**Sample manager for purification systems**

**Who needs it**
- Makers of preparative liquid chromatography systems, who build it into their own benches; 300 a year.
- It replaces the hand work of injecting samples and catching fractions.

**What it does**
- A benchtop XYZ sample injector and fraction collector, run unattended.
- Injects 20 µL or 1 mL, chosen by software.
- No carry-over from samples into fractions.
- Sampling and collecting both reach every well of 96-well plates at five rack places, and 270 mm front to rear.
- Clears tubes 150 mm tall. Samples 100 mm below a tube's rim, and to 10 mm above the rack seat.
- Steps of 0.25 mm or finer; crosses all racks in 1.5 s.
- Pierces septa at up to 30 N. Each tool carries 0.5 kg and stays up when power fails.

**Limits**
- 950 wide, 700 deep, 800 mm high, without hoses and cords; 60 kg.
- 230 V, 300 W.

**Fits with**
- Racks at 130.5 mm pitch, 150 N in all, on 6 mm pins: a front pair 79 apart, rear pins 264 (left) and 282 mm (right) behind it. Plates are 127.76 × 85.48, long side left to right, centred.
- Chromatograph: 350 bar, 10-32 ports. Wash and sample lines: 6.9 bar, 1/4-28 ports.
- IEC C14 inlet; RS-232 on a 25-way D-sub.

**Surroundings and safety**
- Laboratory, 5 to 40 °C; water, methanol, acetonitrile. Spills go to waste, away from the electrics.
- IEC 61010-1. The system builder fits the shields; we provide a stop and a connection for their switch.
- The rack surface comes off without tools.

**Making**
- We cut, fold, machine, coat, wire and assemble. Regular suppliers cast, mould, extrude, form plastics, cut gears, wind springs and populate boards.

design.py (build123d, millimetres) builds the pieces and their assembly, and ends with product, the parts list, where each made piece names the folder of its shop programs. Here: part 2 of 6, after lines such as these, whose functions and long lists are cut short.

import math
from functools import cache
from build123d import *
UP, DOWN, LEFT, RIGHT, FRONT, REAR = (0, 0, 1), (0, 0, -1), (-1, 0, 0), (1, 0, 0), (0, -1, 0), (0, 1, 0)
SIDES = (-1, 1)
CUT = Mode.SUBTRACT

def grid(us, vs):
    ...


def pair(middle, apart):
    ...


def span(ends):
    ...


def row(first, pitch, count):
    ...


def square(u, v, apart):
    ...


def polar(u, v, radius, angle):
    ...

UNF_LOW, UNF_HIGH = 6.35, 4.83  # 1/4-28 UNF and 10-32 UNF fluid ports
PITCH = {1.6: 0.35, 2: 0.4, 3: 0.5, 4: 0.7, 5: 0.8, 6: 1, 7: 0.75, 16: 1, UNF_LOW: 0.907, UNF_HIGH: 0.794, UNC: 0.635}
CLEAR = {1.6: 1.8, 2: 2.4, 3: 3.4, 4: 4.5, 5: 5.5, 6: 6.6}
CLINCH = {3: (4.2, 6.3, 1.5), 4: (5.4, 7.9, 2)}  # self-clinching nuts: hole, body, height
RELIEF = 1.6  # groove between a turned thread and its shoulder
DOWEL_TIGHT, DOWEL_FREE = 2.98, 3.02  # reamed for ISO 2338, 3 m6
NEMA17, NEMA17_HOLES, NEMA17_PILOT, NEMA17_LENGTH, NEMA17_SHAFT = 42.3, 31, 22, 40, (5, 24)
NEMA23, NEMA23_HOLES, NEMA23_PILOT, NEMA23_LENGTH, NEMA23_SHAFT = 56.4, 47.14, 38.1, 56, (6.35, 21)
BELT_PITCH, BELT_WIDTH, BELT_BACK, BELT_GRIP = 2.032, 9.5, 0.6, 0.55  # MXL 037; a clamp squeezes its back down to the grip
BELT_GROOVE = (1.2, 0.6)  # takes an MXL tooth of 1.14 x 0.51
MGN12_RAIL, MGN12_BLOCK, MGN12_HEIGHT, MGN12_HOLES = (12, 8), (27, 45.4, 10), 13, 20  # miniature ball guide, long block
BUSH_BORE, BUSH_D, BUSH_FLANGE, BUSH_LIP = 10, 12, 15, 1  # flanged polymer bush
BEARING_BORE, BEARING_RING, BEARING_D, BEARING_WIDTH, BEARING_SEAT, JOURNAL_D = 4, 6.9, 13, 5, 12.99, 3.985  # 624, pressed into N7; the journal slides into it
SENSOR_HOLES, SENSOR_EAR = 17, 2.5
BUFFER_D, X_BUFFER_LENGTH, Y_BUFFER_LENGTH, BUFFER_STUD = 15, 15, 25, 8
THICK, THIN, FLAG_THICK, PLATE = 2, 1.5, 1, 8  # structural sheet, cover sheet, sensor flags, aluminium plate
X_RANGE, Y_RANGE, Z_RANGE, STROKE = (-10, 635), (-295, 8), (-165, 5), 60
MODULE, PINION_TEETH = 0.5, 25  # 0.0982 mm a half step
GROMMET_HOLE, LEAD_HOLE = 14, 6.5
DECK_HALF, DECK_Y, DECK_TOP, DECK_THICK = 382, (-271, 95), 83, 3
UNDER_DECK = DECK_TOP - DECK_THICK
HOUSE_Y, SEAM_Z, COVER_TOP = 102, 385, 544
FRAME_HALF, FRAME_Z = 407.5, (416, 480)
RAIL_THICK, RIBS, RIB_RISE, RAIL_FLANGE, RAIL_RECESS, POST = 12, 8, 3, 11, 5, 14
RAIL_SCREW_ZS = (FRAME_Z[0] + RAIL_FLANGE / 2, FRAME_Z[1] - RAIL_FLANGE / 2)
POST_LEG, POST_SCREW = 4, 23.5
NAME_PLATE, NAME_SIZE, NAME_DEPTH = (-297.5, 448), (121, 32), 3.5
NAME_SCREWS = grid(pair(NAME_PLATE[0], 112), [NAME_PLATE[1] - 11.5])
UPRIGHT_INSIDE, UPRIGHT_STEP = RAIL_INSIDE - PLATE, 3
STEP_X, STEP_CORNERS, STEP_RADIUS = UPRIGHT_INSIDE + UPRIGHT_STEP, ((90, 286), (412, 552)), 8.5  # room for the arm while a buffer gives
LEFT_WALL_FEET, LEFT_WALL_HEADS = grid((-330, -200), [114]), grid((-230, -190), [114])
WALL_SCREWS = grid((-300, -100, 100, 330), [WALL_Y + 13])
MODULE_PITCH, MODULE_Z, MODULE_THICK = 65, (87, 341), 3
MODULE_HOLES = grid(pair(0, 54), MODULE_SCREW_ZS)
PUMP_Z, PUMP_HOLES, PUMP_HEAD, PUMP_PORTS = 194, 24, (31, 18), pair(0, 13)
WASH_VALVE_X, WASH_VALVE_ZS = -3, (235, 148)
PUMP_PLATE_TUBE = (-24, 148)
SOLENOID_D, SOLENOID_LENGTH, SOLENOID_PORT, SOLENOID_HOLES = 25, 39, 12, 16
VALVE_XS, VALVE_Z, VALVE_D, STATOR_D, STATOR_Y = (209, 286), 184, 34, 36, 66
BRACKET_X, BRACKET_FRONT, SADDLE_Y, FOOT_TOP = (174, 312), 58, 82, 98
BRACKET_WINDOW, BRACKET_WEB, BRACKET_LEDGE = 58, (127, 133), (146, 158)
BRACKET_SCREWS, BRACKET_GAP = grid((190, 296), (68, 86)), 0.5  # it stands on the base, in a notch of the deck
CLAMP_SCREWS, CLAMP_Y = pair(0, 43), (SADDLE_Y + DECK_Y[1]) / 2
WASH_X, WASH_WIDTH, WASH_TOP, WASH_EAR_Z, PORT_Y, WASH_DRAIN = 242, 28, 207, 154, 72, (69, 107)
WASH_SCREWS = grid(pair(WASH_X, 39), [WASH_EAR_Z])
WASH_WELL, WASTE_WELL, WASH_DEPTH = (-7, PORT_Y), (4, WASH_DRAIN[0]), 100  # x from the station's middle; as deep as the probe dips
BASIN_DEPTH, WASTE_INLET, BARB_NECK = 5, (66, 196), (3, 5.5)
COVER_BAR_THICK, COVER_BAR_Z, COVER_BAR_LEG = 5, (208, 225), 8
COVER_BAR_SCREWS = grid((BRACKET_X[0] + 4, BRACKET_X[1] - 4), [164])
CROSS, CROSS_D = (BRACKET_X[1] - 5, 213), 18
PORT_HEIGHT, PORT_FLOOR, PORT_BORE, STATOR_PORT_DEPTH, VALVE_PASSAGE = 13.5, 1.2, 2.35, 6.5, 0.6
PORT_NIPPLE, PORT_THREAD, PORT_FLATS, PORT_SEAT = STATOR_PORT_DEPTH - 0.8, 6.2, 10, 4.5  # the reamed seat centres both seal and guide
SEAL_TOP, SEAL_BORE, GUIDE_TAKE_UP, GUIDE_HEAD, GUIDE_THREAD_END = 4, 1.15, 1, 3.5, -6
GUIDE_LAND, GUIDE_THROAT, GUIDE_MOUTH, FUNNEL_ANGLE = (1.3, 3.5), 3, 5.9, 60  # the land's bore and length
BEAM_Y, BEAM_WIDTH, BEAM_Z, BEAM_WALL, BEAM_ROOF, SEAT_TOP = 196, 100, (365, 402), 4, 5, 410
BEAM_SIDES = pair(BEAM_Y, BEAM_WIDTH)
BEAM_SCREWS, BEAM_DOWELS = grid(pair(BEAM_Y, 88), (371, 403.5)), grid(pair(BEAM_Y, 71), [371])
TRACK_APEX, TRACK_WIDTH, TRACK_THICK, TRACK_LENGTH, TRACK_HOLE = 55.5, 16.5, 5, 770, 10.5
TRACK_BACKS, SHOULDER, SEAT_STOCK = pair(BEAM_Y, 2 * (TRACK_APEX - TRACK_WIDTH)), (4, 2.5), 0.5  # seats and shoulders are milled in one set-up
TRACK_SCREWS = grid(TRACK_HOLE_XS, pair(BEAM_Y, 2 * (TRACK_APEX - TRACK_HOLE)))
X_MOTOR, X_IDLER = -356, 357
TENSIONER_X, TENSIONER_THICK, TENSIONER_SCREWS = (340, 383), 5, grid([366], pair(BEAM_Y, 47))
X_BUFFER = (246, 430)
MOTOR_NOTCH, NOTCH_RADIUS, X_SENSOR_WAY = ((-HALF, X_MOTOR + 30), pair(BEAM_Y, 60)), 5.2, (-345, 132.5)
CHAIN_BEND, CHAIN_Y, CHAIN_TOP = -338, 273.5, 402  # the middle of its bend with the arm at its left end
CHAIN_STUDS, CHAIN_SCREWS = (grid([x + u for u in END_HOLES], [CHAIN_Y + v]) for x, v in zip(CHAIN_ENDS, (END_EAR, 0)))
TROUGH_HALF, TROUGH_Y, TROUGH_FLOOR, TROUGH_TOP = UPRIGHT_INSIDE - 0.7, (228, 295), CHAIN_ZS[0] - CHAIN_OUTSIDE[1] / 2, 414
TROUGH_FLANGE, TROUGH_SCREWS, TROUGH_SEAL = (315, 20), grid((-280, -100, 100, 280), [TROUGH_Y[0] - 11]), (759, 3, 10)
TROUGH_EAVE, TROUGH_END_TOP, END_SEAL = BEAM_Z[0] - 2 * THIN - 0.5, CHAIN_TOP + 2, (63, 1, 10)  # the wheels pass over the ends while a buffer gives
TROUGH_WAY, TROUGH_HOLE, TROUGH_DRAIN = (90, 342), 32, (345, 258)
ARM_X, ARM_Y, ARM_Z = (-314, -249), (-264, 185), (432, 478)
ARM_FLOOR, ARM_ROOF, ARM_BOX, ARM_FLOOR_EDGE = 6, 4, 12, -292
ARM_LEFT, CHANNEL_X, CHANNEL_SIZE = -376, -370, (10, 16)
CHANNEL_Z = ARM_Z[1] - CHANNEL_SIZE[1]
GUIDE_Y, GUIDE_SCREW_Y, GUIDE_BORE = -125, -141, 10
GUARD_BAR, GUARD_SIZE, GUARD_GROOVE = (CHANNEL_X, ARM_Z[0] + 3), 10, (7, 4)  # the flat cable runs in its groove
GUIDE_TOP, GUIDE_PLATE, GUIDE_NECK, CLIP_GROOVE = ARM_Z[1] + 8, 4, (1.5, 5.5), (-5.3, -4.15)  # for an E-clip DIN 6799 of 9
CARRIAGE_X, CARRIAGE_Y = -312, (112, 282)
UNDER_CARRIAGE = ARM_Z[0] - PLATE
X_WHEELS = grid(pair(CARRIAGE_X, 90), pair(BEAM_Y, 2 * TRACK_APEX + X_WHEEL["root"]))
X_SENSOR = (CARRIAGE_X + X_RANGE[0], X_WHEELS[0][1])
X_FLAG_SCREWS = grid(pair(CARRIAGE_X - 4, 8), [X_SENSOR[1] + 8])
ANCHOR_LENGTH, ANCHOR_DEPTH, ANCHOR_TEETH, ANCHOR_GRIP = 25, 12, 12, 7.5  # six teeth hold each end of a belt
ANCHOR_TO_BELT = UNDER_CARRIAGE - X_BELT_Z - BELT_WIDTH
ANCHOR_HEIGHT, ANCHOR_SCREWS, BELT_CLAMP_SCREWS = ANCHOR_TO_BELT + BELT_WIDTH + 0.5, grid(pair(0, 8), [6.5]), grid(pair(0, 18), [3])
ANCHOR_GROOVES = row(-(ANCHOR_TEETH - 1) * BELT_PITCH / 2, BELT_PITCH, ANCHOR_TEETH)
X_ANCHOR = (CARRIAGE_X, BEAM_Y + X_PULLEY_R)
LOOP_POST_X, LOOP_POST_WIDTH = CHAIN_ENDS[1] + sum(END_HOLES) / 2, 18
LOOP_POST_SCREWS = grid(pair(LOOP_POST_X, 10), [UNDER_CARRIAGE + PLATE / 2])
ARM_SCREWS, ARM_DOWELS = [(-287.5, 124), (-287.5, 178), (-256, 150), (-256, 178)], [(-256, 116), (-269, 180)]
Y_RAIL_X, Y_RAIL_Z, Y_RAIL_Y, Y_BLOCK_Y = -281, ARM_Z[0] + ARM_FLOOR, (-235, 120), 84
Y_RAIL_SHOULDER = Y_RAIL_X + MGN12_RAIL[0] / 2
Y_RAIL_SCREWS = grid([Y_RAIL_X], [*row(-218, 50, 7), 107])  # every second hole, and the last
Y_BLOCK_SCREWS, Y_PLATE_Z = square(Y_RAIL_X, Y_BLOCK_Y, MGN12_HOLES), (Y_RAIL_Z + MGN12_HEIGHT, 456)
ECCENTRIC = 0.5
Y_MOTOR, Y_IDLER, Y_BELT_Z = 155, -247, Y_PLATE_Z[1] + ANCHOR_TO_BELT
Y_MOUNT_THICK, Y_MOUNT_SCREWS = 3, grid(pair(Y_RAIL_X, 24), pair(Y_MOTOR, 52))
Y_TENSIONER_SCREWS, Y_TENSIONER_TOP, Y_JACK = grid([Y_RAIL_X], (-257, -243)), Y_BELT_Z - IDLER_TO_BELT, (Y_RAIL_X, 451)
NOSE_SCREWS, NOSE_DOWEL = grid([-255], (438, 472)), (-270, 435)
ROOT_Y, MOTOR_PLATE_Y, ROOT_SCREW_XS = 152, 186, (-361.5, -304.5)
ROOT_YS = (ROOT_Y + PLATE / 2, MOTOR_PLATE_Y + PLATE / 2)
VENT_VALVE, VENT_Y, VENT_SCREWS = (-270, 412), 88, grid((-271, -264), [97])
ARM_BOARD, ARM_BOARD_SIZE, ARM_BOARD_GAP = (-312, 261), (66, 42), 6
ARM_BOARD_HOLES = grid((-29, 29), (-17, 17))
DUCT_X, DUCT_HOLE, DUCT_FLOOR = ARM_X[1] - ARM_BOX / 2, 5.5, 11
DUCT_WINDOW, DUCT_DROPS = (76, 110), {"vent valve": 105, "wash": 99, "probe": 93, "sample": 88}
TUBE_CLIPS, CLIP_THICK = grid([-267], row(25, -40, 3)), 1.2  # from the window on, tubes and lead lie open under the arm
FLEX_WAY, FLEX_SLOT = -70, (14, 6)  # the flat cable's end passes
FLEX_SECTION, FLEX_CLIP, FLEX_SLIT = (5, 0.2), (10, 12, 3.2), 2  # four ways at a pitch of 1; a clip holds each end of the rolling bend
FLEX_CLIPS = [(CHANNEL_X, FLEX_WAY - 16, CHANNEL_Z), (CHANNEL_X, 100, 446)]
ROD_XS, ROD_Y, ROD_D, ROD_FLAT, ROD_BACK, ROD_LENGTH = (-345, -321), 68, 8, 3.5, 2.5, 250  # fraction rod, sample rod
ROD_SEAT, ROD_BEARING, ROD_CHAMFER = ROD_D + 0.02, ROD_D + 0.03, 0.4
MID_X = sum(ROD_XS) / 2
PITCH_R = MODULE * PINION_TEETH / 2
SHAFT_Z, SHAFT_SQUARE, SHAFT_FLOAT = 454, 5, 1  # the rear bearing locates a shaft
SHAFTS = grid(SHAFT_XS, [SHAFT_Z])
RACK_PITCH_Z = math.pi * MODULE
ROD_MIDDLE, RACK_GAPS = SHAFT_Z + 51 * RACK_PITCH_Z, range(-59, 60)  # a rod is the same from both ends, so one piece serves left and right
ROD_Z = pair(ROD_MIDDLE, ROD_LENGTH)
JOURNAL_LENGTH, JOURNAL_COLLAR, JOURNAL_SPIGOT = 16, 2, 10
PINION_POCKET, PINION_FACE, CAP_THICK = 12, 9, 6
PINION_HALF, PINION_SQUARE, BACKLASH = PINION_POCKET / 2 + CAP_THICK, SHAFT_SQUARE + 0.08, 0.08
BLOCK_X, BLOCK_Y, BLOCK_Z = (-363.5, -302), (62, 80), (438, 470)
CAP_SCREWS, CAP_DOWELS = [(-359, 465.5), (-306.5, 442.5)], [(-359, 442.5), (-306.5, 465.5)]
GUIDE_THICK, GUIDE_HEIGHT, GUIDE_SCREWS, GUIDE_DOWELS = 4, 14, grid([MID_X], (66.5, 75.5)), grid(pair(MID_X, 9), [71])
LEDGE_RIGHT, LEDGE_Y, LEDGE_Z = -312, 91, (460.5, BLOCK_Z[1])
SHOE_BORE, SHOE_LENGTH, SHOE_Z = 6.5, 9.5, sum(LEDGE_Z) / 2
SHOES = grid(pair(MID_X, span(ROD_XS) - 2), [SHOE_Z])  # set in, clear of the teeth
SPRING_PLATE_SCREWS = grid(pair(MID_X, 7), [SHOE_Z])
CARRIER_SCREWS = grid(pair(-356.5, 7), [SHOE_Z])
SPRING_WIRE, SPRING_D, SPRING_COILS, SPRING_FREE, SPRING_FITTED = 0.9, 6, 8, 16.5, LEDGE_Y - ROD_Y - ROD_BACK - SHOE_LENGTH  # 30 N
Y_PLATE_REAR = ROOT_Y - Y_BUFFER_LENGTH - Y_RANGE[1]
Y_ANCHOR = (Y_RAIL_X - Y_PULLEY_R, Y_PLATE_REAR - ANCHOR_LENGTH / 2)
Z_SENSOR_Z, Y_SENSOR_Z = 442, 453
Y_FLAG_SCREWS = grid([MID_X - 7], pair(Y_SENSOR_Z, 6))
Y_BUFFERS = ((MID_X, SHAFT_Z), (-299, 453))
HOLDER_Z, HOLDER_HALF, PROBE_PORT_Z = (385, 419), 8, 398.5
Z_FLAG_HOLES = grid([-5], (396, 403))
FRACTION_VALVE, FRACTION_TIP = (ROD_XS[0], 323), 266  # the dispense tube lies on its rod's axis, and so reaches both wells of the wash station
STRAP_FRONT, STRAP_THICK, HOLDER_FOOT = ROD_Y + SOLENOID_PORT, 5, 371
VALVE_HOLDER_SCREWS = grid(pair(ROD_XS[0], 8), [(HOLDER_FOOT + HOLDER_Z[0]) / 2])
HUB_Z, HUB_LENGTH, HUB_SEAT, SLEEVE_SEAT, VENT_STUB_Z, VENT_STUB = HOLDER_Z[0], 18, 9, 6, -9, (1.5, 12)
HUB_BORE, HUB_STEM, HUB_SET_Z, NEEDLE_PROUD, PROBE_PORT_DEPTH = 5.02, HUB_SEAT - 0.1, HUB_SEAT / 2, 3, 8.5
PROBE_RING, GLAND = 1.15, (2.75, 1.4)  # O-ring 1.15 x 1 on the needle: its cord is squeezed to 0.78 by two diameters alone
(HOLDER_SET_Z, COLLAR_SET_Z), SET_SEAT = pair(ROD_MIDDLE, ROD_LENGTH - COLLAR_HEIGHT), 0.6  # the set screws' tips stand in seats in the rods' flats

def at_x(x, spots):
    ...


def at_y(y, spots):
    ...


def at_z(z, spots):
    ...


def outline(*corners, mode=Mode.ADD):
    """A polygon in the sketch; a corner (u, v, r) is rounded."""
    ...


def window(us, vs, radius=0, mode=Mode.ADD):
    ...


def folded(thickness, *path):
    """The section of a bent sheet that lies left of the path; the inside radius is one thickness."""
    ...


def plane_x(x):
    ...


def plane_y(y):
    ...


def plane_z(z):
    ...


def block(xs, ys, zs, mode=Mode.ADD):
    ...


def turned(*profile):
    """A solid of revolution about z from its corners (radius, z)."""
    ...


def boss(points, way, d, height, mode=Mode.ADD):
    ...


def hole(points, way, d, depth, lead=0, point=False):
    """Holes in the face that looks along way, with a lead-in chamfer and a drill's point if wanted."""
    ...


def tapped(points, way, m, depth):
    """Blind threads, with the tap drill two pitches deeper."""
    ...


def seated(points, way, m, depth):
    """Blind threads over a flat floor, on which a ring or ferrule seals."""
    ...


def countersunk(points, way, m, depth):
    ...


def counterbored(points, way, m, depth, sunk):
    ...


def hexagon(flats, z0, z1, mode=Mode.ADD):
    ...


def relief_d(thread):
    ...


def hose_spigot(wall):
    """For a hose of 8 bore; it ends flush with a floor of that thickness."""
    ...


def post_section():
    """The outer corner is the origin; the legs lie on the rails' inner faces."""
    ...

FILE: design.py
def make_corner_post():
    with BuildPart() as post:
        with BuildSketch():
            post_section()
        inner = RAIL_THICK + POST_LEG
        extrude(amount=span(FRAME_Z) / 2, both=True)
        spots = grid([POST_SCREW], pair(0, span(RAIL_SCREW_ZS)))
        hole(at_y(inner, spots), REAR, CLEAR[4], POST_LEG)
        hole(at_x(inner, spots), RIGHT, CLEAR[4], POST_LEG)
    return post.part


def make_name_plate():
    with BuildPart() as plate:
        with BuildSketch(Plane.XZ):
            RectangleRounded(NAME_SIZE[0] - 0.8, NAME_SIZE[1] - 0.8, 3.5)
        extrude(amount=THIN)
        hole(at_y(0, [(x - NAME_PLATE[0], z - NAME_PLATE[1]) for x, z in NAME_SCREWS]), REAR, CLEAR[1.6], THIN)
    return plate.part


# ================================================================ pump bay
def module_plate():
    block(pair(0, MODULE_PITCH - 0.5), (-MODULE_THICK, 0), MODULE_Z)
    hole(at_y(0, MODULE_HOLES), REAR, CLEAR[3], MODULE_THICK)


def make_blank_plate():
    with BuildPart() as plate:
        module_plate()
    return plate.part


def make_pump_plate():
    with BuildPart() as plate:
        module_plate()
        for spots, d in (([(0, PUMP_Z)], 26.5), (square(0, PUMP_Z, PUMP_HOLES), CLEAR[3]), ([PUMP_PLATE_TUBE], LEAD_HOLE)):
            hole(at_y(0, spots), REAR, d, MODULE_THICK)
    return plate.part


def make_valve_plate():
    with BuildPart() as plate:
        module_plate()
        for z in WASH_VALVE_ZS:
            hole(at_y(0, grid([WASH_VALVE_X], pair(z, SOLENOID_HOLES))), REAR, CLEAR[3], MODULE_THICK)
            hole([(WASH_VALVE_X, 0, z)], REAR, 6.5, MODULE_THICK)
    return plate.part


# ================================================================ injector
def make_injector_bracket():
    with BuildPart() as bracket:
        (x0, x1), rear, cheek, shelf = BRACKET_X, DECK_Y[1], BRACKET_FRONT + 3, PORT_Y
        (a, b), (s0, s1), (web, groove) = pair(WASH_X, BRACKET_WINDOW), pair(WASH_X, WASH_WIDTH + 1), BRACKET_WEB
        with BuildSketch(plane_y(rear)):
            window(BRACKET_X, (UNDER_DECK, VALVE_Z - 0.5))
            window((a, b), (FOOT_TOP, web), 4.5, CUT)
            with Locations(*grid(VALVE_XS, [VALVE_Z])):
                Circle(VALVE_D / 2, mode=CUT)
        extrude(amount=rear - SADDLE_Y)
        with BuildSketch(plane_y(SADDLE_Y)):  # the cheeks; their webs reach over the window to the wash station
            outline((x0, UNDER_DECK), (x1, UNDER_DECK), (x1, groove), (s1, groove), (s1, web), (b, web, 4.5), (b, FOOT_TOP, 4.5),
                    (a, FOOT_TOP, 4.5), (a, web, 4.5), (s0, web), (s0, groove), (x0, groove))
        extrude(amount=SADDLE_Y - cheek)
        for xs in ((x0, a), (b, x1)):
            block(xs, (shelf, SADDLE_Y), BRACKET_LEDGE)
        block(BRACKET_X, (BRACKET_FRONT, cheek), (UNDER_DECK, FOOT_TOP))
        tapped(at_z(UNDER_DECK, BRACKET_SCREWS), DOWN, 4, 9.5)
        tapped(at_z(VALVE_Z - 0.5, [(x + s, CLAMP_Y) for x in VALVE_XS for s in CLAMP_SCREWS]), UP, 3, 9)
        hole(at_y(SADDLE_Y, WASH_SCREWS + COVER_BAR_SCREWS), FRONT, 3, rear - SADDLE_Y)
        hole([(x1, *WASH_DRAIN)], RIGHT, 8, x1 - b)
    return bracket.part


def make_valve_clamp():
    with BuildPart() as clamp:
        half, ear, r = CLAMP_SCREWS[1] + 4, 14, VALVE_D / 2
        with BuildSketch(Plane.XZ):
            outline((-half, 0.5), (half, 0.5), (half, ear), (r, ear, 3.5), (r, r + 5, 3), (-r, r + 5, 3), (-r, ear, 3.5), (-half, ear))
            Circle(r, mode=CUT)
        extrude(amount=CLAMP_Y - SADDLE_Y - 0.25, both=True)
        hole(at_z(ear + 4, grid(CLAMP_SCREWS, [0])), UP, CLEAR[3], ear + 4)
        hole(at_z(ear + 4, grid(CLAMP_SCREWS, [0])), UP, 6, 4.5)
    return clamp.part


def make_wash_station():
    with BuildPart() as station:
        with BuildSketch(plane_y(SADDLE_Y)):
            window(pair(0, WASH_WIDTH), (FOOT_TOP, WASH_TOP), 2)
        extrude(amount=SADDLE_Y - BRACKET_FRONT)
        with BuildSketch(plane_y(SADDLE_Y)):
            side, (z0, z1) = WASH_WIDTH / 2, pair(WASH_EAR_Z, 12)
            ear = [(side, z0 - 5), (side, z0, 3.5), (side + 11, z0, 2), (side + 11, z1, 2), (side, z1, 3.5), (side, z1 + 5)]
            outline(*ear, *[(-u, *rest) for u, *rest in ear[::-1]])
        extrude(amount=SADDLE_Y - PORT_Y)
        hole(at_y(PORT_Y, [(x - WASH_X, z) for x, z in WASH_SCREWS]), FRONT, CLEAR[3], SADDLE_Y - PORT_Y)
        # The wash well overflows through the basin into the waste well
        with BuildSketch(plane_z(WASH_TOP)):
            window(pair(0, 23), (WASTE_WELL[1] - 6, WASH_WELL[1] + 6), 3.5)
        extrude(amount=-BASIN_DEPTH, mode=CUT)
        hole(at_z(WASH_TOP - BASIN_DEPTH, [WASH_WELL]), UP, 8, WASH_DEPTH, point=True)
        hole(at_z(WASH_TOP - BASIN_DEPTH, [WASTE_WELL]), UP, 10, WASH_TOP - BASIN_DEPTH - WASH_DRAIN[1] + 4, point=True)
        hole([(WASH_WIDTH / 2, *WASH_DRAIN)], RIGHT, 8, 10)
        for side in SIDES:  # for the injectors' waste lines
            hole([(side * WASH_WIDTH / 2, *WASTE_INLET)], (side, 0, 0), 1.6, WASH_WIDTH / 2 - side * WASTE_WELL[0] - 3)
    return station.part


def make_drain_barb():
    """For a hose of 4 bore."""
    with BuildPart() as barb:
        z0, z1 = BARB_NECK
        add(turned((0, -5), (3.95, -5), (3.95, z0), (2.3, z0), (2.3, z1), (2.7, z1), (2.2, 9), (0, 9)))
        hole([(0, 0, 9)], UP, 3.2, 14)
    return barb.part


def make_cover_bar():
    with BuildPart() as bar:
        (x0, x1), (z0, z1), leg, foot = BRACKET_X, COVER_BAR_Z, COVER_BAR_LEG, COVER_BAR_SCREWS[0][1] - 5
        with BuildSketch(Plane.XZ):
            outline((x0, foot, 2), (x0 + leg, foot, 2), (x0 + leg, z0, 3.5), (x1 - leg, z0, 3.5), (x1 - leg, foot, 2), (x1, foot, 2), (x1, z1, 1), (x0, z1, 1))
        extrude(amount=COVER_BAR_THICK, dir=REAR)
        hole(at_y(0, COVER_BAR_SCREWS + [CROSS]), FRONT, CLEAR[3], COVER_BAR_THICK)
    return bar.part


def make_cover_spacer():
    with BuildPart() as spacer:
        length = SADDLE_Y - BRACKET_FRONT - COVER_BAR_THICK
        boss([(0, 0, 0)], UP, 7, length)
        hole([(0, 0, length)], UP, CLEAR[3], length)
    return spacer.part


def make_port_body():
    with BuildPart() as body:
        r, core, end = UNF_HIGH / 2, relief_d(UNF_HIGH) / 2, -PORT_NIPPLE
        add(turned((0, end), (core, end), (r, end + 0.6), (r, -RELIEF), (core, -RELIEF), (core, 0), (0, 0)))  # 10-32 UNF
        hexagon(PORT_FLATS, 0, PORT_HEIGHT)
        seated([(0, 0, PORT_HEIGHT)], UP, 6, PORT_THREAD + 1.6 * PITCH[6])  # M6
        hole([(0, 0, PORT_HEIGHT)], UP, PORT_SEAT, PORT_HEIGHT - PORT_FLOOR)
        hole([(0, 0, end)], DOWN, PORT_BORE, PORT_NIPPLE + PORT_FLOOR)
    return body.part


def make_port_seal():
    """A liner that stands on the floor of the stator's port, so that the needle delivers straight into the valve's passage."""
    with BuildPart() as seal:
        stem, head, shoulder = PORT_BORE / 2 - 0.025, PORT_SEAT / 2 - 0.01, PORT_FLOOR + 0.6
        add(turned((0, -STATOR_PORT_DEPTH), (stem, -STATOR_PORT_DEPTH), (stem, shoulder), (head, shoulder), (head, SEAL_TOP), (0, SEAL_TOP)))
        hole([(0, 0, SEAL_TOP)], UP, SEAL_BORE, SEAL_TOP + STATOR_PORT_DEPTH, lead=0.6)
    return seal.part


def make_probe_guide():
    """Two funnels lead the needle into a land that is longer than its point, so that the point meets the seal on centre.
    Its nose presses the seal onto the needle; its knurled head stands clear, so that wear is taken up by hand."""
    with BuildPart() as guide:
        nose, pilot, core, end = SEAL_TOP - PORT_HEIGHT - GUIDE_TAKE_UP, PORT_SEAT / 2 - 0.015, relief_d(6) / 2, GUIDE_THREAD_END
        add(turned((0, nose), (pilot - 0.3, nose), (pilot, nose + 0.3), (pilot, end), (3, end + 0.75), (3, -RELIEF), (core, -RELIEF), (core, 0),
                   (5, 0), (5, GUIDE_HEAD), (0, GUIDE_HEAD)))  # M6
        land, throat, mouth, level = GUIDE_LAND[0] / 2, GUIDE_THROAT / 2, GUIDE_MOUTH / 2, nose + GUIDE_LAND[1]
        slope = math.tan(math.radians(FUNNEL_ANGLE / 2))
        add(turned((0, nose), (land, nose), (land, level), (throat, level + (throat - land) / slope), (throat, GUIDE_HEAD - (mouth - throat) / slope),
                   (mouth, GUIDE_HEAD), (0, GUIDE_HEAD)), mode=CUT)
    return guide.part


# ================================================================ X axis
def beam_section(stock=0):
    """As extruded it has stock on the tracks' seats and shoulders."""
    (y0, y1), (z0, z1), w, lip = BEAM_SIDES, BEAM_Z, BEAM_WALL, HOUSE_Y + THIN + 0.2
    roof, top = z1 - BEAM_ROOF, FRAME_Z[0]
    back, level, crest = TRACK_BACKS[1], SEAT_TOP + stock, SEAT_TOP + SHOULDER[1]
    track_seat = [(y1, level), (back + stock, level), (back + stock, crest), (back - SHOULDER[0], crest, 0.5), (back - SHOULDER[0], z1, 1)]
    outline((y0, z0, 1), (y1, z0, 1), *track_seat, *[(2 * BEAM_Y - y, *rest) for y, *rest in track_seat[::-1]],
            (y0, SEAM_Z + w, 2), (lip + w, SEAM_Z + w, 1), (lip + w, top, 1), (lip, top, 1), (lip, SEAM_Z, 1), (y0, SEAM_Z, 2))
    outline((y0 + w, z0 + 11, 1), (y0 + 18, z0 + 11, 1), (y0 + 18, z0 + w, 1), (y1 - 18, z0 + w, 1), (y1 - 18, z0 + 11, 1), (y1 - w, z0 + 11, 1),
            (y1 - w, roof, 2), (y0 + w, roof, 2), mode=CUT)


def make_x_beam():
    with BuildPart() as beam:
        with BuildSketch(plane_x(0)):
            beam_section()
        extrude(amount=UPRIGHT_INSIDE, both=True)
        with BuildSketch(plane_z(BEAM_Z[0])):
            window(*MOTOR_NOTCH, NOTCH_RADIUS)
        extrude(amount=BEAM_WALL, mode=CUT)
        hole([(X_MOTOR, BEAM_Y, BEAM_Z[1])], UP, NEMA23_PILOT + 0.1, BEAM_ROOF)  # NEMA 23
        hole(at_z(BEAM_Z[1], square(X_MOTOR, BEAM_Y, NEMA23_HOLES)), UP, CLEAR[4], BEAM_ROOF)
        hole(at_z(BEAM_Z[1], TENSIONER_SCREWS), UP, 4, BEAM_ROOF)
        tapped(at_z(SEAT_TOP, TRACK_SCREWS), UP, 4, 8.5)
        hole(at_z(BEAM_Z[0], WALL_SCREWS + TROUGH_SCREWS), DOWN, 4, BEAM_WALL)
        for spots, d in ((LEFT_WALL_HEADS, CLEAR[3]), (grid([X_SENSOR[0]], pair(X_SENSOR[1], SENSOR_HOLES)), 2), ([X_SENSOR_WAY], GROMMET_HOLE)):
            hole(at_z(SEAM_Z + BEAM_WALL, spots), UP, d, BEAM_WALL)
        for side in SIDES:
            tapped(at_x(side * UPRIGHT_INSIDE, BEAM_SCREWS), (side, 0, 0), 5, 14)
            hole(at_x(side * UPRIGHT_INSIDE, BEAM_DOWELS), (side, 0, 0), DOWEL_TIGHT, 7, lead=0.3, point=True)
    return beam.part


def make_x_tensioner():
    with BuildPart() as plate:
        with BuildSketch():
            window(TENSIONER_X, pair(BEAM_Y, 60), 3)
            with Locations(*TENSIONER_SCREWS):
                SlotCenterToCenter(7, CLEAR[4], mode=CUT)
        extrude(amount=TENSIONER_THICK)
        hole([(X_IDLER, BEAM_Y, TENSIONER_THICK)], UP, 5, TENSIONER_THICK)
        tapped([(TENSIONER_X[1], BEAM_Y, TENSIONER_THICK / 2)], RIGHT, 3, 12)
    return plate.part


def make_x_carriage():
    with BuildPart() as plate:
        (y0, y1), (n0, n1), notch = CARRIAGE_Y, pair(X_BUFFER[0], BUFFER_D + 7), STEP_X - X_BUFFER_LENGTH
        x0, x1, left, right = ARM_LEFT, ARM_X[1], -notch - X_RANGE[0], notch - X_RANGE[1]  # the notches meet the buffers
        with BuildSketch():
            outline((x0, y0, 2), (x1, y0, 2), (x1, n0), (right, n0, 5.5), (right, n1, 5.5), (x1, n1), (x1, y1, 4), (x0, y1, 4),
                    (x0, n1), (left, n1, 5.5), (left, n0, 5.5), (x0, n0))
        extrude(amount=-PLATE)
        counterbored(at_z(-PLATE, ARM_SCREWS + grid(ROOT_SCREW_XS, ROOT_YS)), DOWN, 4, PLATE, 4)
        hole(at_z(0, ARM_DOWELS + grid([MID_X], ROOT_YS)), UP, DOWEL_TIGHT, PLATE, lead=0.3)
        hole(at_z(0, X_WHEELS[0::2]), UP, 6, PLATE)
        hole(at_z(0, [(x + ECCENTRIC, y) for x, y in X_WHEELS[1::2]]), UP, 6.1, PLATE)
        hole(at_z(0, [(X_ANCHOR[0] + x, X_ANCHOR[1] - y) for x, y in ANCHOR_SCREWS] + [(ARM_BOARD[0] + x, ARM_BOARD[1] + y) for x, y in ARM_BOARD_HOLES]), UP, 3, PLATE)
        hole(at_z(0, X_FLAG_SCREWS), UP, 2, PLATE)
        tapped([(x, y1, -PLATE / 2) for x, _ in LOOP_POST_SCREWS], REAR, 3, 7.5)
    return plate.part


def make_loop_post():
    """Hangs from the carriage between the rear wheels and draws the cable chain."""
    with BuildPart() as post:
        rear = CARRIAGE_Y[1] + THICK
        with BuildSketch(plane_x(0)):
            folded(THICK, (CHAIN_Y - 10, CHAIN_TOP), (rear, CHAIN_TOP), (rear, ARM_Z[0]))
        extrude(amount=LOOP_POST_WIDTH / 2, both=True)
        hole(at_y(rear, [(x - LOOP_POST_X, z) for x, z in LOOP_POST_SCREWS]), REAR, CLEAR[3], THICK)
        hole(at_z(CHAIN_TOP, [(x - LOOP_POST_X, y) for x, y in CHAIN_SCREWS]), DOWN, CLINCH[3][0], THICK)
    return post.part


def make_chain_trough():
    """It hangs under the X beam and parts the chain and its solvent lines from the electrics. Its corners are welded tight after folding."""
    with BuildPart() as trough:
        t, half, (y0, y1), (flange_half, flange) = THIN, TROUGH_HALF, TROUGH_Y, TROUGH_FLANGE
        under, low, eave, rear = TROUGH_FLOOR - t, TROUGH_FLOOR + t + 0.5, TROUGH_EAVE, BEAM_Y + TRACK_APEX + 2
        with BuildSketch(plane_x(0)) as across:
            folded(t, (y0, eave), (y0, under), (y1, under), (y1, TROUGH_TOP))
        extrude(across.sketch, amount=half - 2 * t, both=True)
        with BuildSketch(plane_x(0)) as hanger:
            folded(t, (y0 - flange, BEAM_Z[0] - t), (y0, BEAM_Z[0] - t), (y0, eave))
        extrude(hanger.sketch, amount=flange_half, both=True)
        with BuildSketch(plane_y(y0 + 2 * t)) as along:
            folded(t, (-half, eave), (-half, under), (half, under), (half, eave))
        extrude(along.sketch, amount=y1 - y0 - 4 * t, dir=REAR)
        for side in SIDES:
            with BuildSketch(plane_x(side * half)) as end:
                front, back = y0 + t + 0.3, y1 - t - 0.3
                outline((front, low), (back, low), (back, TROUGH_END_TOP), (rear, TROUGH_END_TOP, 2), (rear, eave, 2), (front, eave))
            extrude(end.sketch, amount=t, dir=(-side, 0, 0))
        block((-half, half), (y0, y0 + t), (low, eave))
        block((-half, half), (y1 - t, y1), (low, TROUGH_TOP))
        hole(at_z(BEAM_Z[0], TROUGH_SCREWS), UP, CLEAR[4], t)
        hole(at_y(y0, [TROUGH_WAY]), FRONT, TROUGH_HOLE, t)
        for spots, d in ((CHAIN_STUDS, 3), ([TROUGH_DRAIN], 8.5)):
            hole(at_z(TROUGH_FLOOR, spots), UP, d, t)
    return trough.part


def make_trough_spigot():
    with BuildPart() as spigot:
        hose_spigot(THIN)
    return spigot.part

def make_belt_anchor():
    """It stands on z = 0; the belt's teeth lie in the grooves of the face y = 0."""
    with BuildPart() as anchor:
        width, depth = BELT_GROOVE
        block(pair(0, ANCHOR_LENGTH), (0, ANCHOR_DEPTH), (0, ANCHOR_HEIGHT))
        block(pair(0, ANCHOR_LENGTH), (-BELT_GRIP, 0), (0, ANCHOR_TO_BELT - 0.7))  # the clamp's heel
        with BuildSketch(Plane.XZ):
            with Locations(*grid(ANCHOR_GROOVES, [ANCHOR_HEIGHT])):
                SlotCenterToCenter(2 * (ANCHOR_HEIGHT - ANCHOR_TO_BELT), width, rotation=90)
        extrude(amount=depth, dir=REAR, mode=CUT)
        counterbored(at_z(ANCHOR_HEIGHT, ANCHOR_SCREWS), UP, 3, ANCHOR_HEIGHT, ANCHOR_HEIGHT - ANCHOR_GRIP)
        tapped(at_y(-BELT_GRIP, BELT_CLAMP_SCREWS), FRONT, 3, 7.5)
    return anchor.part


def make_belt_clamp():
    """It seats on the anchor's heel and keeps the teeth in their grooves."""
    with BuildPart() as clamp:
        with BuildSketch():
            window(pair(0, ANCHOR_LENGTH), (0.2, ANCHOR_HEIGHT), 1)
        extrude(amount=THICK)
        hole(at_z(THICK, BELT_CLAMP_SCREWS), UP, CLEAR[3], THICK)
    return clamp.part


def flag(foot, blade, width):
    """A strip along z: its foot lies on y = 0 toward -x, its blade stands in x = 0."""
    with BuildSketch(plane_z(-width / 2)) as section:
        folded(FLAG_THICK, (-foot, 0), (FLAG_THICK / 2, 0), (FLAG_THICK / 2, blade))
    extrude(section.sketch, amount=width)


def make_x_flag():
    with BuildPart() as strip:
        flag(12, UNDER_CARRIAGE - SEAM_Z - BEAM_WALL - 5, 14)
        hole(at_y(0, grid([X_SENSOR[1] - X_FLAG_SCREWS[0][1]], pair(0, 8))), FRONT, CLEAR[2], FLAG_THICK)
    return strip.part


# ================================================================ arm
def arm_section():
    (x0, x1), (z0, z1), face, back = ARM_X, ARM_Z, Y_RAIL_SHOULDER, Y_RAIL_SHOULDER + 2
    shoulder = [(back, Y_RAIL_Z, 0.5), (back, Y_RAIL_Z + 2, 0.5), (face, Y_RAIL_Z + 2, 0.5), (face, Y_RAIL_Z)]  # the rail's datum
    outline((ARM_FLOOR_EDGE, z0, 0.5), (x1, z0, 0.5), (x1, z1, 1.5), (x0, z1, 1), (x0, z1 - ARM_ROOF, 0.5), (x1 - ARM_BOX, z1 - ARM_ROOF, 1),
            (x1 - ARM_BOX, Y_RAIL_Z, 1), *shoulder, (ARM_FLOOR_EDGE, Y_RAIL_Z, 0.5))
    window((x1 - ARM_BOX + 3, x1 - 3), (z0 + DUCT_FLOOR, z1 - DUCT_FLOOR), 2, CUT)


def make_arm_beam():
    with BuildPart() as beam:
        with BuildSketch(plane_y(ARM_Y[1])):
            arm_section()
        extrude(amount=span(ARM_Y))
        for spots, d in (([(Y_RAIL_X, Y_MOTOR)], 24), (square(Y_RAIL_X, Y_MOTOR, NEMA17_HOLES), 6.5), ([(Y_RAIL_X, Y_IDLER)], 10.5), (Y_MOUNT_SCREWS, 3)):  # pulley and screw heads pass
            hole(at_z(ARM_Z[1], spots), UP, d, ARM_ROOF)
        for spots, d in ((Y_RAIL_SCREWS, CLEAR[4]), (VENT_SCREWS + TUBE_CLIPS, 3), (ARM_SCREWS[:2], 4)):
            hole(at_z(ARM_Z[0], spots), DOWN, d, ARM_FLOOR)
        with BuildSketch(plane_z(ARM_Z[0])):  # plugs and the probe's terminal pass this window
            with Locations((DUCT_X, sum(DUCT_WINDOW) / 2)):
                SlotOverall(span(DUCT_WINDOW), DUCT_HOLE, rotation=90)
        extrude(amount=DUCT_FLOOR + 2, mode=CUT)
        tapped(at_z(ARM_Z[0], ARM_SCREWS[2:]), DOWN, 4, 7.2)
        hole(at_z(ARM_Z[0], ARM_DOWELS[:1]), DOWN, DOWEL_FREE, 6, lead=0.3, point=True)
        hole(at_z(ARM_Z[0], ARM_DOWELS[1:]), DOWN, DOWEL_FREE, ARM_FLOOR, lead=0.3)
        with BuildSketch(plane_z(ARM_Z[0])):
            with Locations(*Y_TENSIONER_SCREWS):
                SlotCenterToCenter(4, CLEAR[3], rotation=90)
        extrude(amount=ARM_FLOOR, mode=CUT)
        tapped(at_y(ARM_Y[0], NOSE_SCREWS), FRONT, 4, 10)
        hole(at_y(ARM_Y[0], [NOSE_DOWEL]), FRONT, DOWEL_TIGHT, 7, lead=0.3, point=True)
    return beam.part


def make_y_motor_mount():
    """Motor and pulley lift out of the arm on this plate."""
    with BuildPart() as mount:
        with BuildSketch():
            window(pair(Y_RAIL_X, 44), pair(Y_MOTOR, 60), 3)
        extrude(amount=Y_MOUNT_THICK)
        hole([(Y_RAIL_X, Y_MOTOR, 0)], DOWN, NEMA17_PILOT + 0.3, Y_MOUNT_THICK)  # NEMA 17
        hole(at_z(0, square(Y_RAIL_X, Y_MOTOR, NEMA17_HOLES) + Y_MOUNT_SCREWS), DOWN, CLEAR[3], Y_MOUNT_THICK)
    return mount.part


def end_plate(right, top, way):
    """A plate across the arm, with its inner face on y = 0 looking along way: two bearing seats, and a ledge for the channel."""
    ledge, outward = CHANNEL_X + CHANNEL_SIZE[0] / 2 + 0.3, (0, -way[1], 0)
    with BuildSketch(Plane.XZ) as shape:
        outline((ARM_LEFT, ARM_Z[0]), (right, ARM_Z[0]), (right, top, 1.5), (ledge + 2, top, 1.5), (ledge + 2, CHANNEL_Z, 2.2), (ARM_LEFT, CHANNEL_Z))
    extrude(shape.sketch, amount=PLATE, dir=outward)
    hole(at_y(0, SHAFTS), way, BEARING_SEAT, BEARING_WIDTH, lead=0.3)  # bearing 624
    hole(at_y(0, SHAFTS), way, 10, PLATE)
    hole(at_y(0, [GUARD_BAR]), way, CLEAR[3], PLATE)
    tapped([(CHANNEL_X, -way[1] * PLATE / 2, CHANNEL_Z)], UP, 3, 7.5)


def make_nose_plate():
    with BuildPart() as plate:
        end_plate(ARM_X[1], ARM_Z[1], REAR)
        hole(at_y(0, NOSE_SCREWS), REAR, CLEAR[4], PLATE)
        hole(at_y(0, [Y_JACK]), REAR, CLEAR[3], PLATE)
        hole(at_y(0, [NOSE_DOWEL]), REAR, DOWEL_FREE, PLATE, lead=0.3)
        hole(at_y(0, Y_BUFFERS[:1]), REAR, 4, PLATE)
    return plate.part


def plate_feet():
    tapped(at_z(ARM_Z[0], grid(ROOT_SCREW_XS, [PLATE / 2])), DOWN, 4, 7.2)
    hole([(MID_X, PLATE / 2, ARM_Z[0])], DOWN, DOWEL_FREE, 6, lead=0.3, point=True)


def make_root_plate():
    with BuildPart() as plate:
        end_plate(ARM_FLOOR_EDGE - 2, BLOCK_Z[1], FRONT)
        hole(at_y(0, Y_BUFFERS[1:]), FRONT, 4, PLATE)
        hole(at_y(0, grid(pair(MID_X, SENSOR_HOLES), [Y_SENSOR_Z])), FRONT, 2, PLATE)
        plate_feet()
    return plate.part


def make_motor_plate():
    with BuildPart() as plate:
        block((ARM_LEFT, 2 * MID_X - ARM_LEFT), (0, PLATE), pair(SHAFT_Z, 2 * (SHAFT_Z - ARM_Z[0])))
        hole(at_y(PLATE, SHAFTS), REAR, NEMA17_PILOT + 0.1, PLATE, lead=0.3)  # NEMA 17
        hole(at_y(PLATE, [spot for x, z in SHAFTS for spot in square(x, z, NEMA17_HOLES)]), REAR, CLEAR[3], PLATE)
        plate_feet()
    return plate.part


def channel_section():
    width, height = CHANNEL_SIZE
    window(pair(0, width), (0, height))
    window(pair(0, width - 2 * THIN), (THIN, height), mode=CUT)


def make_cable_channel():
    with BuildPart() as channel:
        ends = (ARM_Y[0] - PLATE, ROOT_Y + PLATE)
        with BuildSketch(plane_y(ends[1])):
            channel_section()
        extrude(amount=span(ends))
        hole(at_z(0, grid([0], (ends[0] + PLATE / 2, GUIDE_SCREW_Y, ends[1] - PLATE / 2))), DOWN, CLEAR[3], THIN)
        with BuildSketch():
            with Locations((0, FLEX_WAY)):
                SlotOverall(*FLEX_SLOT, rotation=90)
        extrude(amount=THIN, mode=CUT)
    return channel.part


def make_guard_bar():
    """Square bar with a groove, whose walls guide the flat cable's pushed run."""
    with BuildPart() as bar:
        ends, (width, depth) = (ARM_Y[0], ROOT_Y), GUARD_GROOVE
        block(pair(0, GUARD_SIZE), ends, (0, GUARD_SIZE))
        block(pair(0, width), ends, (GUARD_SIZE - depth, GUARD_SIZE), CUT)
        for y, way in zip(ends, (FRONT, REAR)):
            tapped([(0, y, GUARD_BAR[1] - ARM_Z[0])], way, 3, 7)
    return bar.part


def make_guide_post():
    """Stands in the channel and carries the tube guide above it."""
    with BuildPart() as post:
        top, front = GUIDE_TOP - CHANNEL_Z - THIN, GUIDE_SCREW_Y - GUIDE_Y - 4
        with BuildSketch(plane_z(top)):
            window(pair(0, 14), (front, 7), 3)
        extrude(amount=-GUIDE_PLATE)
        block(pair(0, CHANNEL_SIZE[0] - 2 * THIN - 0.3), (front, front + 8), (0, top - GUIDE_PLATE))
        hole([(0, 0, top)], UP, GUIDE_BORE, GUIDE_PLATE, lead=0.3)
        tapped([(0, GUIDE_SCREW_Y - GUIDE_Y, 0)], DOWN, 3, 8)
    return post.part


def make_tube_guide():
    with BuildPart() as guide:
        r, (z0, z1), (flange, top), end = GUIDE_BORE / 2 - 0.05, CLIP_GROOVE, GUIDE_NECK, -7.4
        add(turned((0, end), (r - 0.3, end), (r, end + 0.3), (r, z0), (4.5, z0), (4.5, z1), (r, z1), (r, 0), (6, 0), (6, flange), (4.5, flange), (4.5, top), (0, top)))
        for z, way in ((top, UP), (end, DOWN)):
            hole([(0, 0, z)], way, 7.5, top - end, lead=0.4)
    return guide.part


def make_y_tensioner():
    with BuildPart() as post:
        front = ARM_Y[0] + 2
        block(pair(0, MGN12_RAIL[0] - 0.2), (front, Y_RAIL_Y[0] - 4), (Y_RAIL_Z, Y_TENSIONER_TOP))
        tapped([(0, Y_IDLER, Y_TENSIONER_TOP)], UP, 3, 7.5)
        tapped(at_z(Y_RAIL_Z, [(0, y) for _, y in Y_TENSIONER_SCREWS]), DOWN, 3, 7.5)
        tapped([(0, front, Y_JACK[1])], FRONT, 3, 9)
    return post.part


def make_vent_bracket():
    with BuildPart() as bracket:
        with BuildSketch(plane_x(-10.5)):  # the foot looks away from the valve, so that a key reaches its screws from below
            folded(THICK, (VENT_Y + 14, ARM_Z[0]), (VENT_Y, ARM_Z[0]), (VENT_Y, VENT_VALVE[1] - 14))
        extrude(amount=21)
        hole(at_z(ARM_Z[0], [(x - VENT_VALVE[0], y) for x, y in VENT_SCREWS]), UP, CLEAR[3], THICK)
        hole(at_y(VENT_Y, grid([0], pair(VENT_VALVE[1], SOLENOID_HOLES))), FRONT, CLEAR[3], THICK)
        hole([(0, VENT_Y, VENT_VALVE[1])], FRONT, 6.5, THICK)
    return bracket.part


# ================================================================ Y carriage and Z axes
def make_y_carriage():
    with BuildPart() as carriage:
        (x0, x1), (y0, y1), right = BLOCK_X, BLOCK_Y, Y_RAIL_X + MGN12_BLOCK[0] / 2 + 2
        block(BLOCK_X, BLOCK_Y, BLOCK_Z)
        with BuildSketch(plane_z(Y_PLATE_Z[0])):
            outline((x1 - 4, y0), (right, y0, 2), (right, Y_PLATE_REAR, 2), (x1, Y_PLATE_REAR), (x1, y1, 3.2), (x1 - 4, y1))
        extrude(amount=span(Y_PLATE_Z))
        with BuildSketch(plane_z(LEDGE_Z[0])):  # the ledge holds the shoes' springs
            outline((x0, y0), (x1, y0), (x1, y1), (LEDGE_RIGHT, y1, 3.2), (LEDGE_RIGHT, LEDGE_Y, 1), (x0, LEDGE_Y))
        extrude(amount=span(LEDGE_Z))
        hole(at_z(BLOCK_Z[1], grid(ROD_XS, [ROD_Y])), UP, ROD_D + 0.5, span(BLOCK_Z))
        hole(at_y(y0, SHAFTS), FRONT, BUSH_FLANGE + 0.5, PINION_POCKET, lead=0.3)
        hole(at_y(y0, SHAFTS), FRONT, BUSH_D, span(BLOCK_Y))
        tapped(at_y(y0, CAP_SCREWS), FRONT, 3, 7)
        hole(at_y(y0, CAP_DOWELS), FRONT, DOWEL_TIGHT, 7, lead=0.3, point=True)
        for z, way in zip(BLOCK_Z, (DOWN, UP)):
            tapped(at_z(z, GUIDE_SCREWS), way, 3, 7)
            hole(at_z(z, GUIDE_DOWELS), way, DOWEL_TIGHT, 7, lead=0.3, point=True)
        hole(at_y(LEDGE_Y, SHOES), REAR, SHOE_BORE, LEDGE_Y - ROD_Y - 1, lead=0.3, point=True)
        tapped(at_y(LEDGE_Y, SPRING_PLATE_SCREWS), REAR, 3, 11)
        tapped(at_y(LEDGE_Y, CARRIER_SCREWS), REAR, 2, 5)
        tapped(at_y(y1, [(u, Z_SENSOR_Z) for x in ROD_XS for u in pair(x, SENSOR_HOLES)] + Y_FLAG_SCREWS), REAR, 2, 4.2)
        countersunk(at_z(Y_PLATE_Z[1], Y_BLOCK_SCREWS), UP, 3, span(Y_PLATE_Z))
        hole(at_z(Y_PLATE_Z[1], [(Y_ANCHOR[0] + y, Y_ANCHOR[1] + x) for x, y in ANCHOR_SCREWS]), UP, 3, span(Y_PLATE_Z))
    return carriage.part


def make_rod_shoe():
    r = SHOE_BORE / 2 - 0.025
    with BuildPart() as shoe:
        add(turned((0, 0), (r - 0.2, 0), (r, 0.2), (r, SHOE_LENGTH), (0, SHOE_LENGTH)))
    return shoe.part


def make_shoe_spring():
    with BuildPart() as spring:
        tube(SPRING_D, SPRING_D - 2 * SPRING_WIRE, SPRING_FITTED)
    return spring.part


def make_spring_plate():
    with BuildPart() as plate:
        with BuildSketch():
            window(pair(0, span(ROD_XS) + 7), pair(0, span(LEDGE_Z)), 2)
        extrude(amount=THICK)
        hole([(x - MID_X, 0, THICK) for x, _ in SPRING_PLATE_SCREWS], UP, CLEAR[3], THICK)
    return plate.part


def make_flex_carrier():
    """Reaches from the Y carriage over the guard bar and holds the flat cable's moving end, so that nothing pulls at the sensors."""
    with BuildPart() as carrier:
        (x, y, z), (z0, z1) = FLEX_CLIPS[1], LEDGE_Z
        left, leg, right, knee = x - FLEX_CLIP[0] / 2, (BLOCK_X[0], BLOCK_X[0] + 4.5), CARRIER_SCREWS[1][0] + 3.5, z + 7
        with BuildSketch(plane_x(left)):
            folded(FLAG_THICK, (LEDGE_Y, knee - 2), (LEDGE_Y, z), (y + FLEX_CLIP[1] / 2 + 1, z))
        extrude(amount=leg[1] - left)
        with BuildSketch(plane_y(LEDGE_Y)):
            outline((left, knee - 2), (leg[1], knee - 2), (leg[1], z0, 1), (right, z0, 1), (right, z1, 1), (leg[0], z1, 1), (leg[0], knee, 1), (left, knee, 1))
        extrude(amount=FLAG_THICK, dir=REAR)
        hole(at_y(LEDGE_Y, CARRIER_SCREWS), FRONT, CLEAR[2], FLAG_THICK)
    return carrier.part


def make_pinion_cap():
    with BuildPart() as cap:
        block(BLOCK_X, (-CAP_THICK, 0), BLOCK_Z)
        hole(at_y(0, SHAFTS), REAR, BUSH_D, CAP_THICK, lead=0.3)
        hole(at_y(0, CAP_SCREWS), REAR, CLEAR[3], CAP_THICK)
        hole(at_y(0, CAP_DOWELS), REAR, DOWEL_FREE, CAP_THICK, lead=0.3)
    return cap.part


def make_rod_guide():
    """Two plain bearings; its dowels set the mesh of both racks."""
    with BuildPart() as guide:
        rods = grid(pair(0, span(ROD_XS)), [ROD_Y])
        with BuildSketch():
            window(pair(0, span(ROD_XS) + 13), (BLOCK_Y[0] - 0.5, BLOCK_Y[1]), 2)
        extrude(amount=GUIDE_THICK)
        boss(at_z(0, rods), UP, 12, GUIDE_HEIGHT)
        hole(at_z(GUIDE_HEIGHT, rods), UP, ROD_BEARING, GUIDE_HEIGHT, lead=0.3)
        hole(at_z(GUIDE_THICK, [(0, y) for _, y in GUIDE_SCREWS]), UP, CLEAR[3], GUIDE_THICK)
        hole(at_z(0, [(x - MID_X, y) for x, y in GUIDE_DOWELS]), DOWN, DOWEL_FREE, GUIDE_THICK, lead=0.3)
    return guide.part


def make_y_flag():
    with BuildPart() as strip:
        flag(11, ROOT_Y - BLOCK_Y[1] - Y_RANGE[1] - 7, 11)
        hole(at_y(0, [(x - MID_X, z - Y_SENSOR_Z) for x, z in Y_FLAG_SCREWS]), FRONT, CLEAR[2], FLAG_THICK)
    return strip.part


def make_z_flag():
    with BuildPart() as strip:
        flag(8, 14, 15)
        block(pair(0, FLAG_THICK), (8.5, 14), (0, Z_SENSOR_Z - sum(z for _, z in Z_FLAG_HOLES) / 2 - 3))
        hole(at_y(0, grid([Z_FLAG_HOLES[0][0]], pair(0, Z_FLAG_HOLES[1][1] - Z_FLAG_HOLES[0][1]))), FRONT, CLEAR[2], FLAG_THICK)
    return strip.part


def make_square_shaft():
    with BuildPart() as shaft:
        length = ROOT_Y - ARM_Y[0] - SHAFT_FLOAT - 2 * JOURNAL_COLLAR
        block(pair(0, SHAFT_SQUARE), pair(0, SHAFT_SQUARE), (0, length))
        for z, way in ((0, DOWN), (length, UP)):
            hole([(0, 0, z)], way, DOWEL_TIGHT, JOURNAL_SPIGOT + 1.5, lead=0.2, point=True)
    return shaft.part


def make_shaft_journal():
    """Its knurled spigot is pressed into the square shaft, and it carries a bearing 624."""
    with BuildPart() as journal:
        spigot, collar, r, top = (DOWEL_TIGHT + 0.03) / 2, SHAFT_SQUARE / 2, JOURNAL_D / 2, JOURNAL_COLLAR + JOURNAL_LENGTH
        add(turned((0, -JOURNAL_SPIGOT), (spigot - 0.3, -JOURNAL_SPIGOT), (spigot, 0.6 - JOURNAL_SPIGOT), (spigot, 0), (collar, 0), (collar, JOURNAL_COLLAR),
                   (r, JOURNAL_COLLAR), (r, top - 0.3), (r - 0.3, top), (0, top)))
    return journal.part


def make_pinion():
    with BuildPart() as pinion:
        base, root, tip = PITCH_R * math.cos(math.radians(20)), PITCH_R - 1.25 * MODULE, PITCH_R + MODULE
        involute = lambda r: math.degrees(math.sqrt((r / base) ** 2 - 1) - math.acos(base / r))
        half = lambda r: math.degrees((math.pi * MODULE / 2 - BACKLASH) / 2 / PITCH_R) + involute(PITCH_R) - involute(max(r, base))
        foot = 1.2  # degrees that the hob leaves at the root
        hub, collar, thrust, end = BUSH_BORE / 2 - 0.02, root - 0.1, PINION_POCKET / 2 - BUSH_LIP - 0.1, PINION_HALF
        with BuildSketch():
            with BuildLine():
                for a in row(0, 360 / PINION_TEETH, PINION_TEETH):
                    rise, fall = ([polar(0, 0, r, a + s * (half(r) + foot * (r == root))) for r in (root, base, PITCH_R, tip)] for s in SIDES)
                    for flank in (rise, fall):
                        Line(*flank[:2])
                        ThreePointArc(*flank[1:])
                    RadiusArc(rise[-1], fall[-1], -tip)
                    RadiusArc(fall[0], polar(0, 0, root, a + 360 / PINION_TEETH - half(root) - foot), -root)
            make_face()
        extrude(amount=PINION_FACE / 2, both=True)
        side = [(collar, thrust), (hub, thrust), (hub, end - 0.3), (hub - 0.3, end), (0, end)]
        add(turned(*side, *[(r, -z) for r, z in side[::-1]]))
        block(pair(0, PINION_SQUARE), pair(0, PINION_SQUARE), (-end, end), CUT)
        for way in (UP, DOWN):
            hole([(0, 0, way[2] * end)], way, 7.3, 5, point=True)
    return pinion.part


def make_z_rod():
    """Its middle is at z = 0; the teeth look to +x, the shoe's flat to +y."""
    with BuildPart() as rod:
        (z0, z1), r = pair(0, ROD_LENGTH), ROD_D / 2
        add(turned((0, z0), (r - ROD_CHAMFER, z0), (r, z0 + ROD_CHAMFER), (r, z1 - ROD_CHAMFER), (r - ROD_CHAMFER, z1), (0, z1)))
        block((ROD_FLAT, r), (-r, r), (z0, z1), CUT)
        block((-r, r), (ROD_BACK, r), (z0, z1), CUT)
        with BuildSketch(Plane.XZ):
            line, gap, slope = ROD_FLAT - MODULE, RACK_PITCH_Z / 4, math.tan(math.radians(20))
            root, mouth = gap - 1.25 * MODULE * slope, gap + 2 * MODULE * slope
            floor, top = line - 1.25 * MODULE, line + 2 * MODULE
            comb = [(x, k * RACK_PITCH_Z + z) for k in RACK_GAPS for x, z in ((top, -mouth), (floor, -root), (floor, root), (top, mouth))]
            outline(*comb, (top + 1, comb[-1][1]), (top + 1, comb[0][1]))
        extrude(amount=r, both=True, mode=CUT)
        hole([(ROD_FLAT, 0, z - ROD_MIDDLE) for z in (HOLDER_SET_Z, COLLAR_SET_Z)], RIGHT, 3.1, SET_SEAT)
    return rod.part


def rod_holder(xs, side):
    """A block on a rod's lower end, with a set screw on the rod's flat; the rod's axis is z."""
    block(xs, (-HOLDER_HALF, HOLDER_HALF), HOLDER_Z)
    hole([(0, 0, HOLDER_Z[1])], UP, ROD_SEAT, HOLDER_Z[1] - ROD_Z[0], lead=0.3)
    hole([(xs[side > 0], 0, HOLDER_SET_Z)], (side, 0, 0), 3, abs(xs[side > 0]))
    tapped(at_y(HOLDER_HALF, Z_FLAG_HOLES), REAR, 2, 4.8)


def make_insulation_block():
    with BuildPart() as holder:
        rod_holder((-HOLDER_HALF, 14), 1)
        hole([(0, 0, HUB_Z)], DOWN, HUB_BORE, HUB_SEAT, lead=0.3)
        hole([(0, 0, HUB_Z)], DOWN, GLAND[0], HUB_SEAT + GLAND[1])
        hole([(0, -HOLDER_HALF, HUB_Z + HUB_SET_Z)], FRONT, 3, HOLDER_HALF)
        hole([(0, 0, HOLDER_Z[0])], DOWN, 1.5, PROBE_PORT_Z - HOLDER_Z[0] + 0.8, point=True)
        seated([(14, 0, PROBE_PORT_Z)], RIGHT, UNF_LOW, PROBE_PORT_DEPTH)  # 1/4-28 UNF, flat-bottomed
        hole([(14, 0, PROBE_PORT_Z)], RIGHT, 1.5, 14)
    return holder.part


def make_valve_holder():
    with BuildPart() as holder:
        xs, rear = (-11, HOLDER_HALF), STRAP_FRONT - ROD_Y
        block(xs, (-HOLDER_HALF, rear), (HOLDER_FOOT, HOLDER_Z[0]))
        rod_holder(xs, -1)
        tapped(at_y(rear, [(x - ROD_XS[0], z) for x, z in VALVE_HOLDER_SCREWS]), REAR, 3, 7)
    return holder.part


def make_valve_strap():
    with BuildPart() as strap:
        x, z = FRACTION_VALVE
        with BuildSketch(Plane.XZ):
            half = [(SOLENOID_D / 2, z - 9), (SOLENOID_D / 2, z + 9), (9, z + 30), (9, HOLDER_Z[0])]
            outline(*[(x + u, v, 3) for u, v in half], *[(x - u, v, 3) for u, v in half[::-1]])
        extrude(amount=STRAP_THICK)
        hole(at_y(0, VALVE_HOLDER_SCREWS), REAR, CLEAR[3], STRAP_THICK)
        countersunk(at_y(0, grid(pair(x, SOLENOID_HOLES), [z])), REAR, 3, STRAP_THICK)
        hole([(x, 0, z)], REAR, 6.5, STRAP_THICK)
    return strap.part
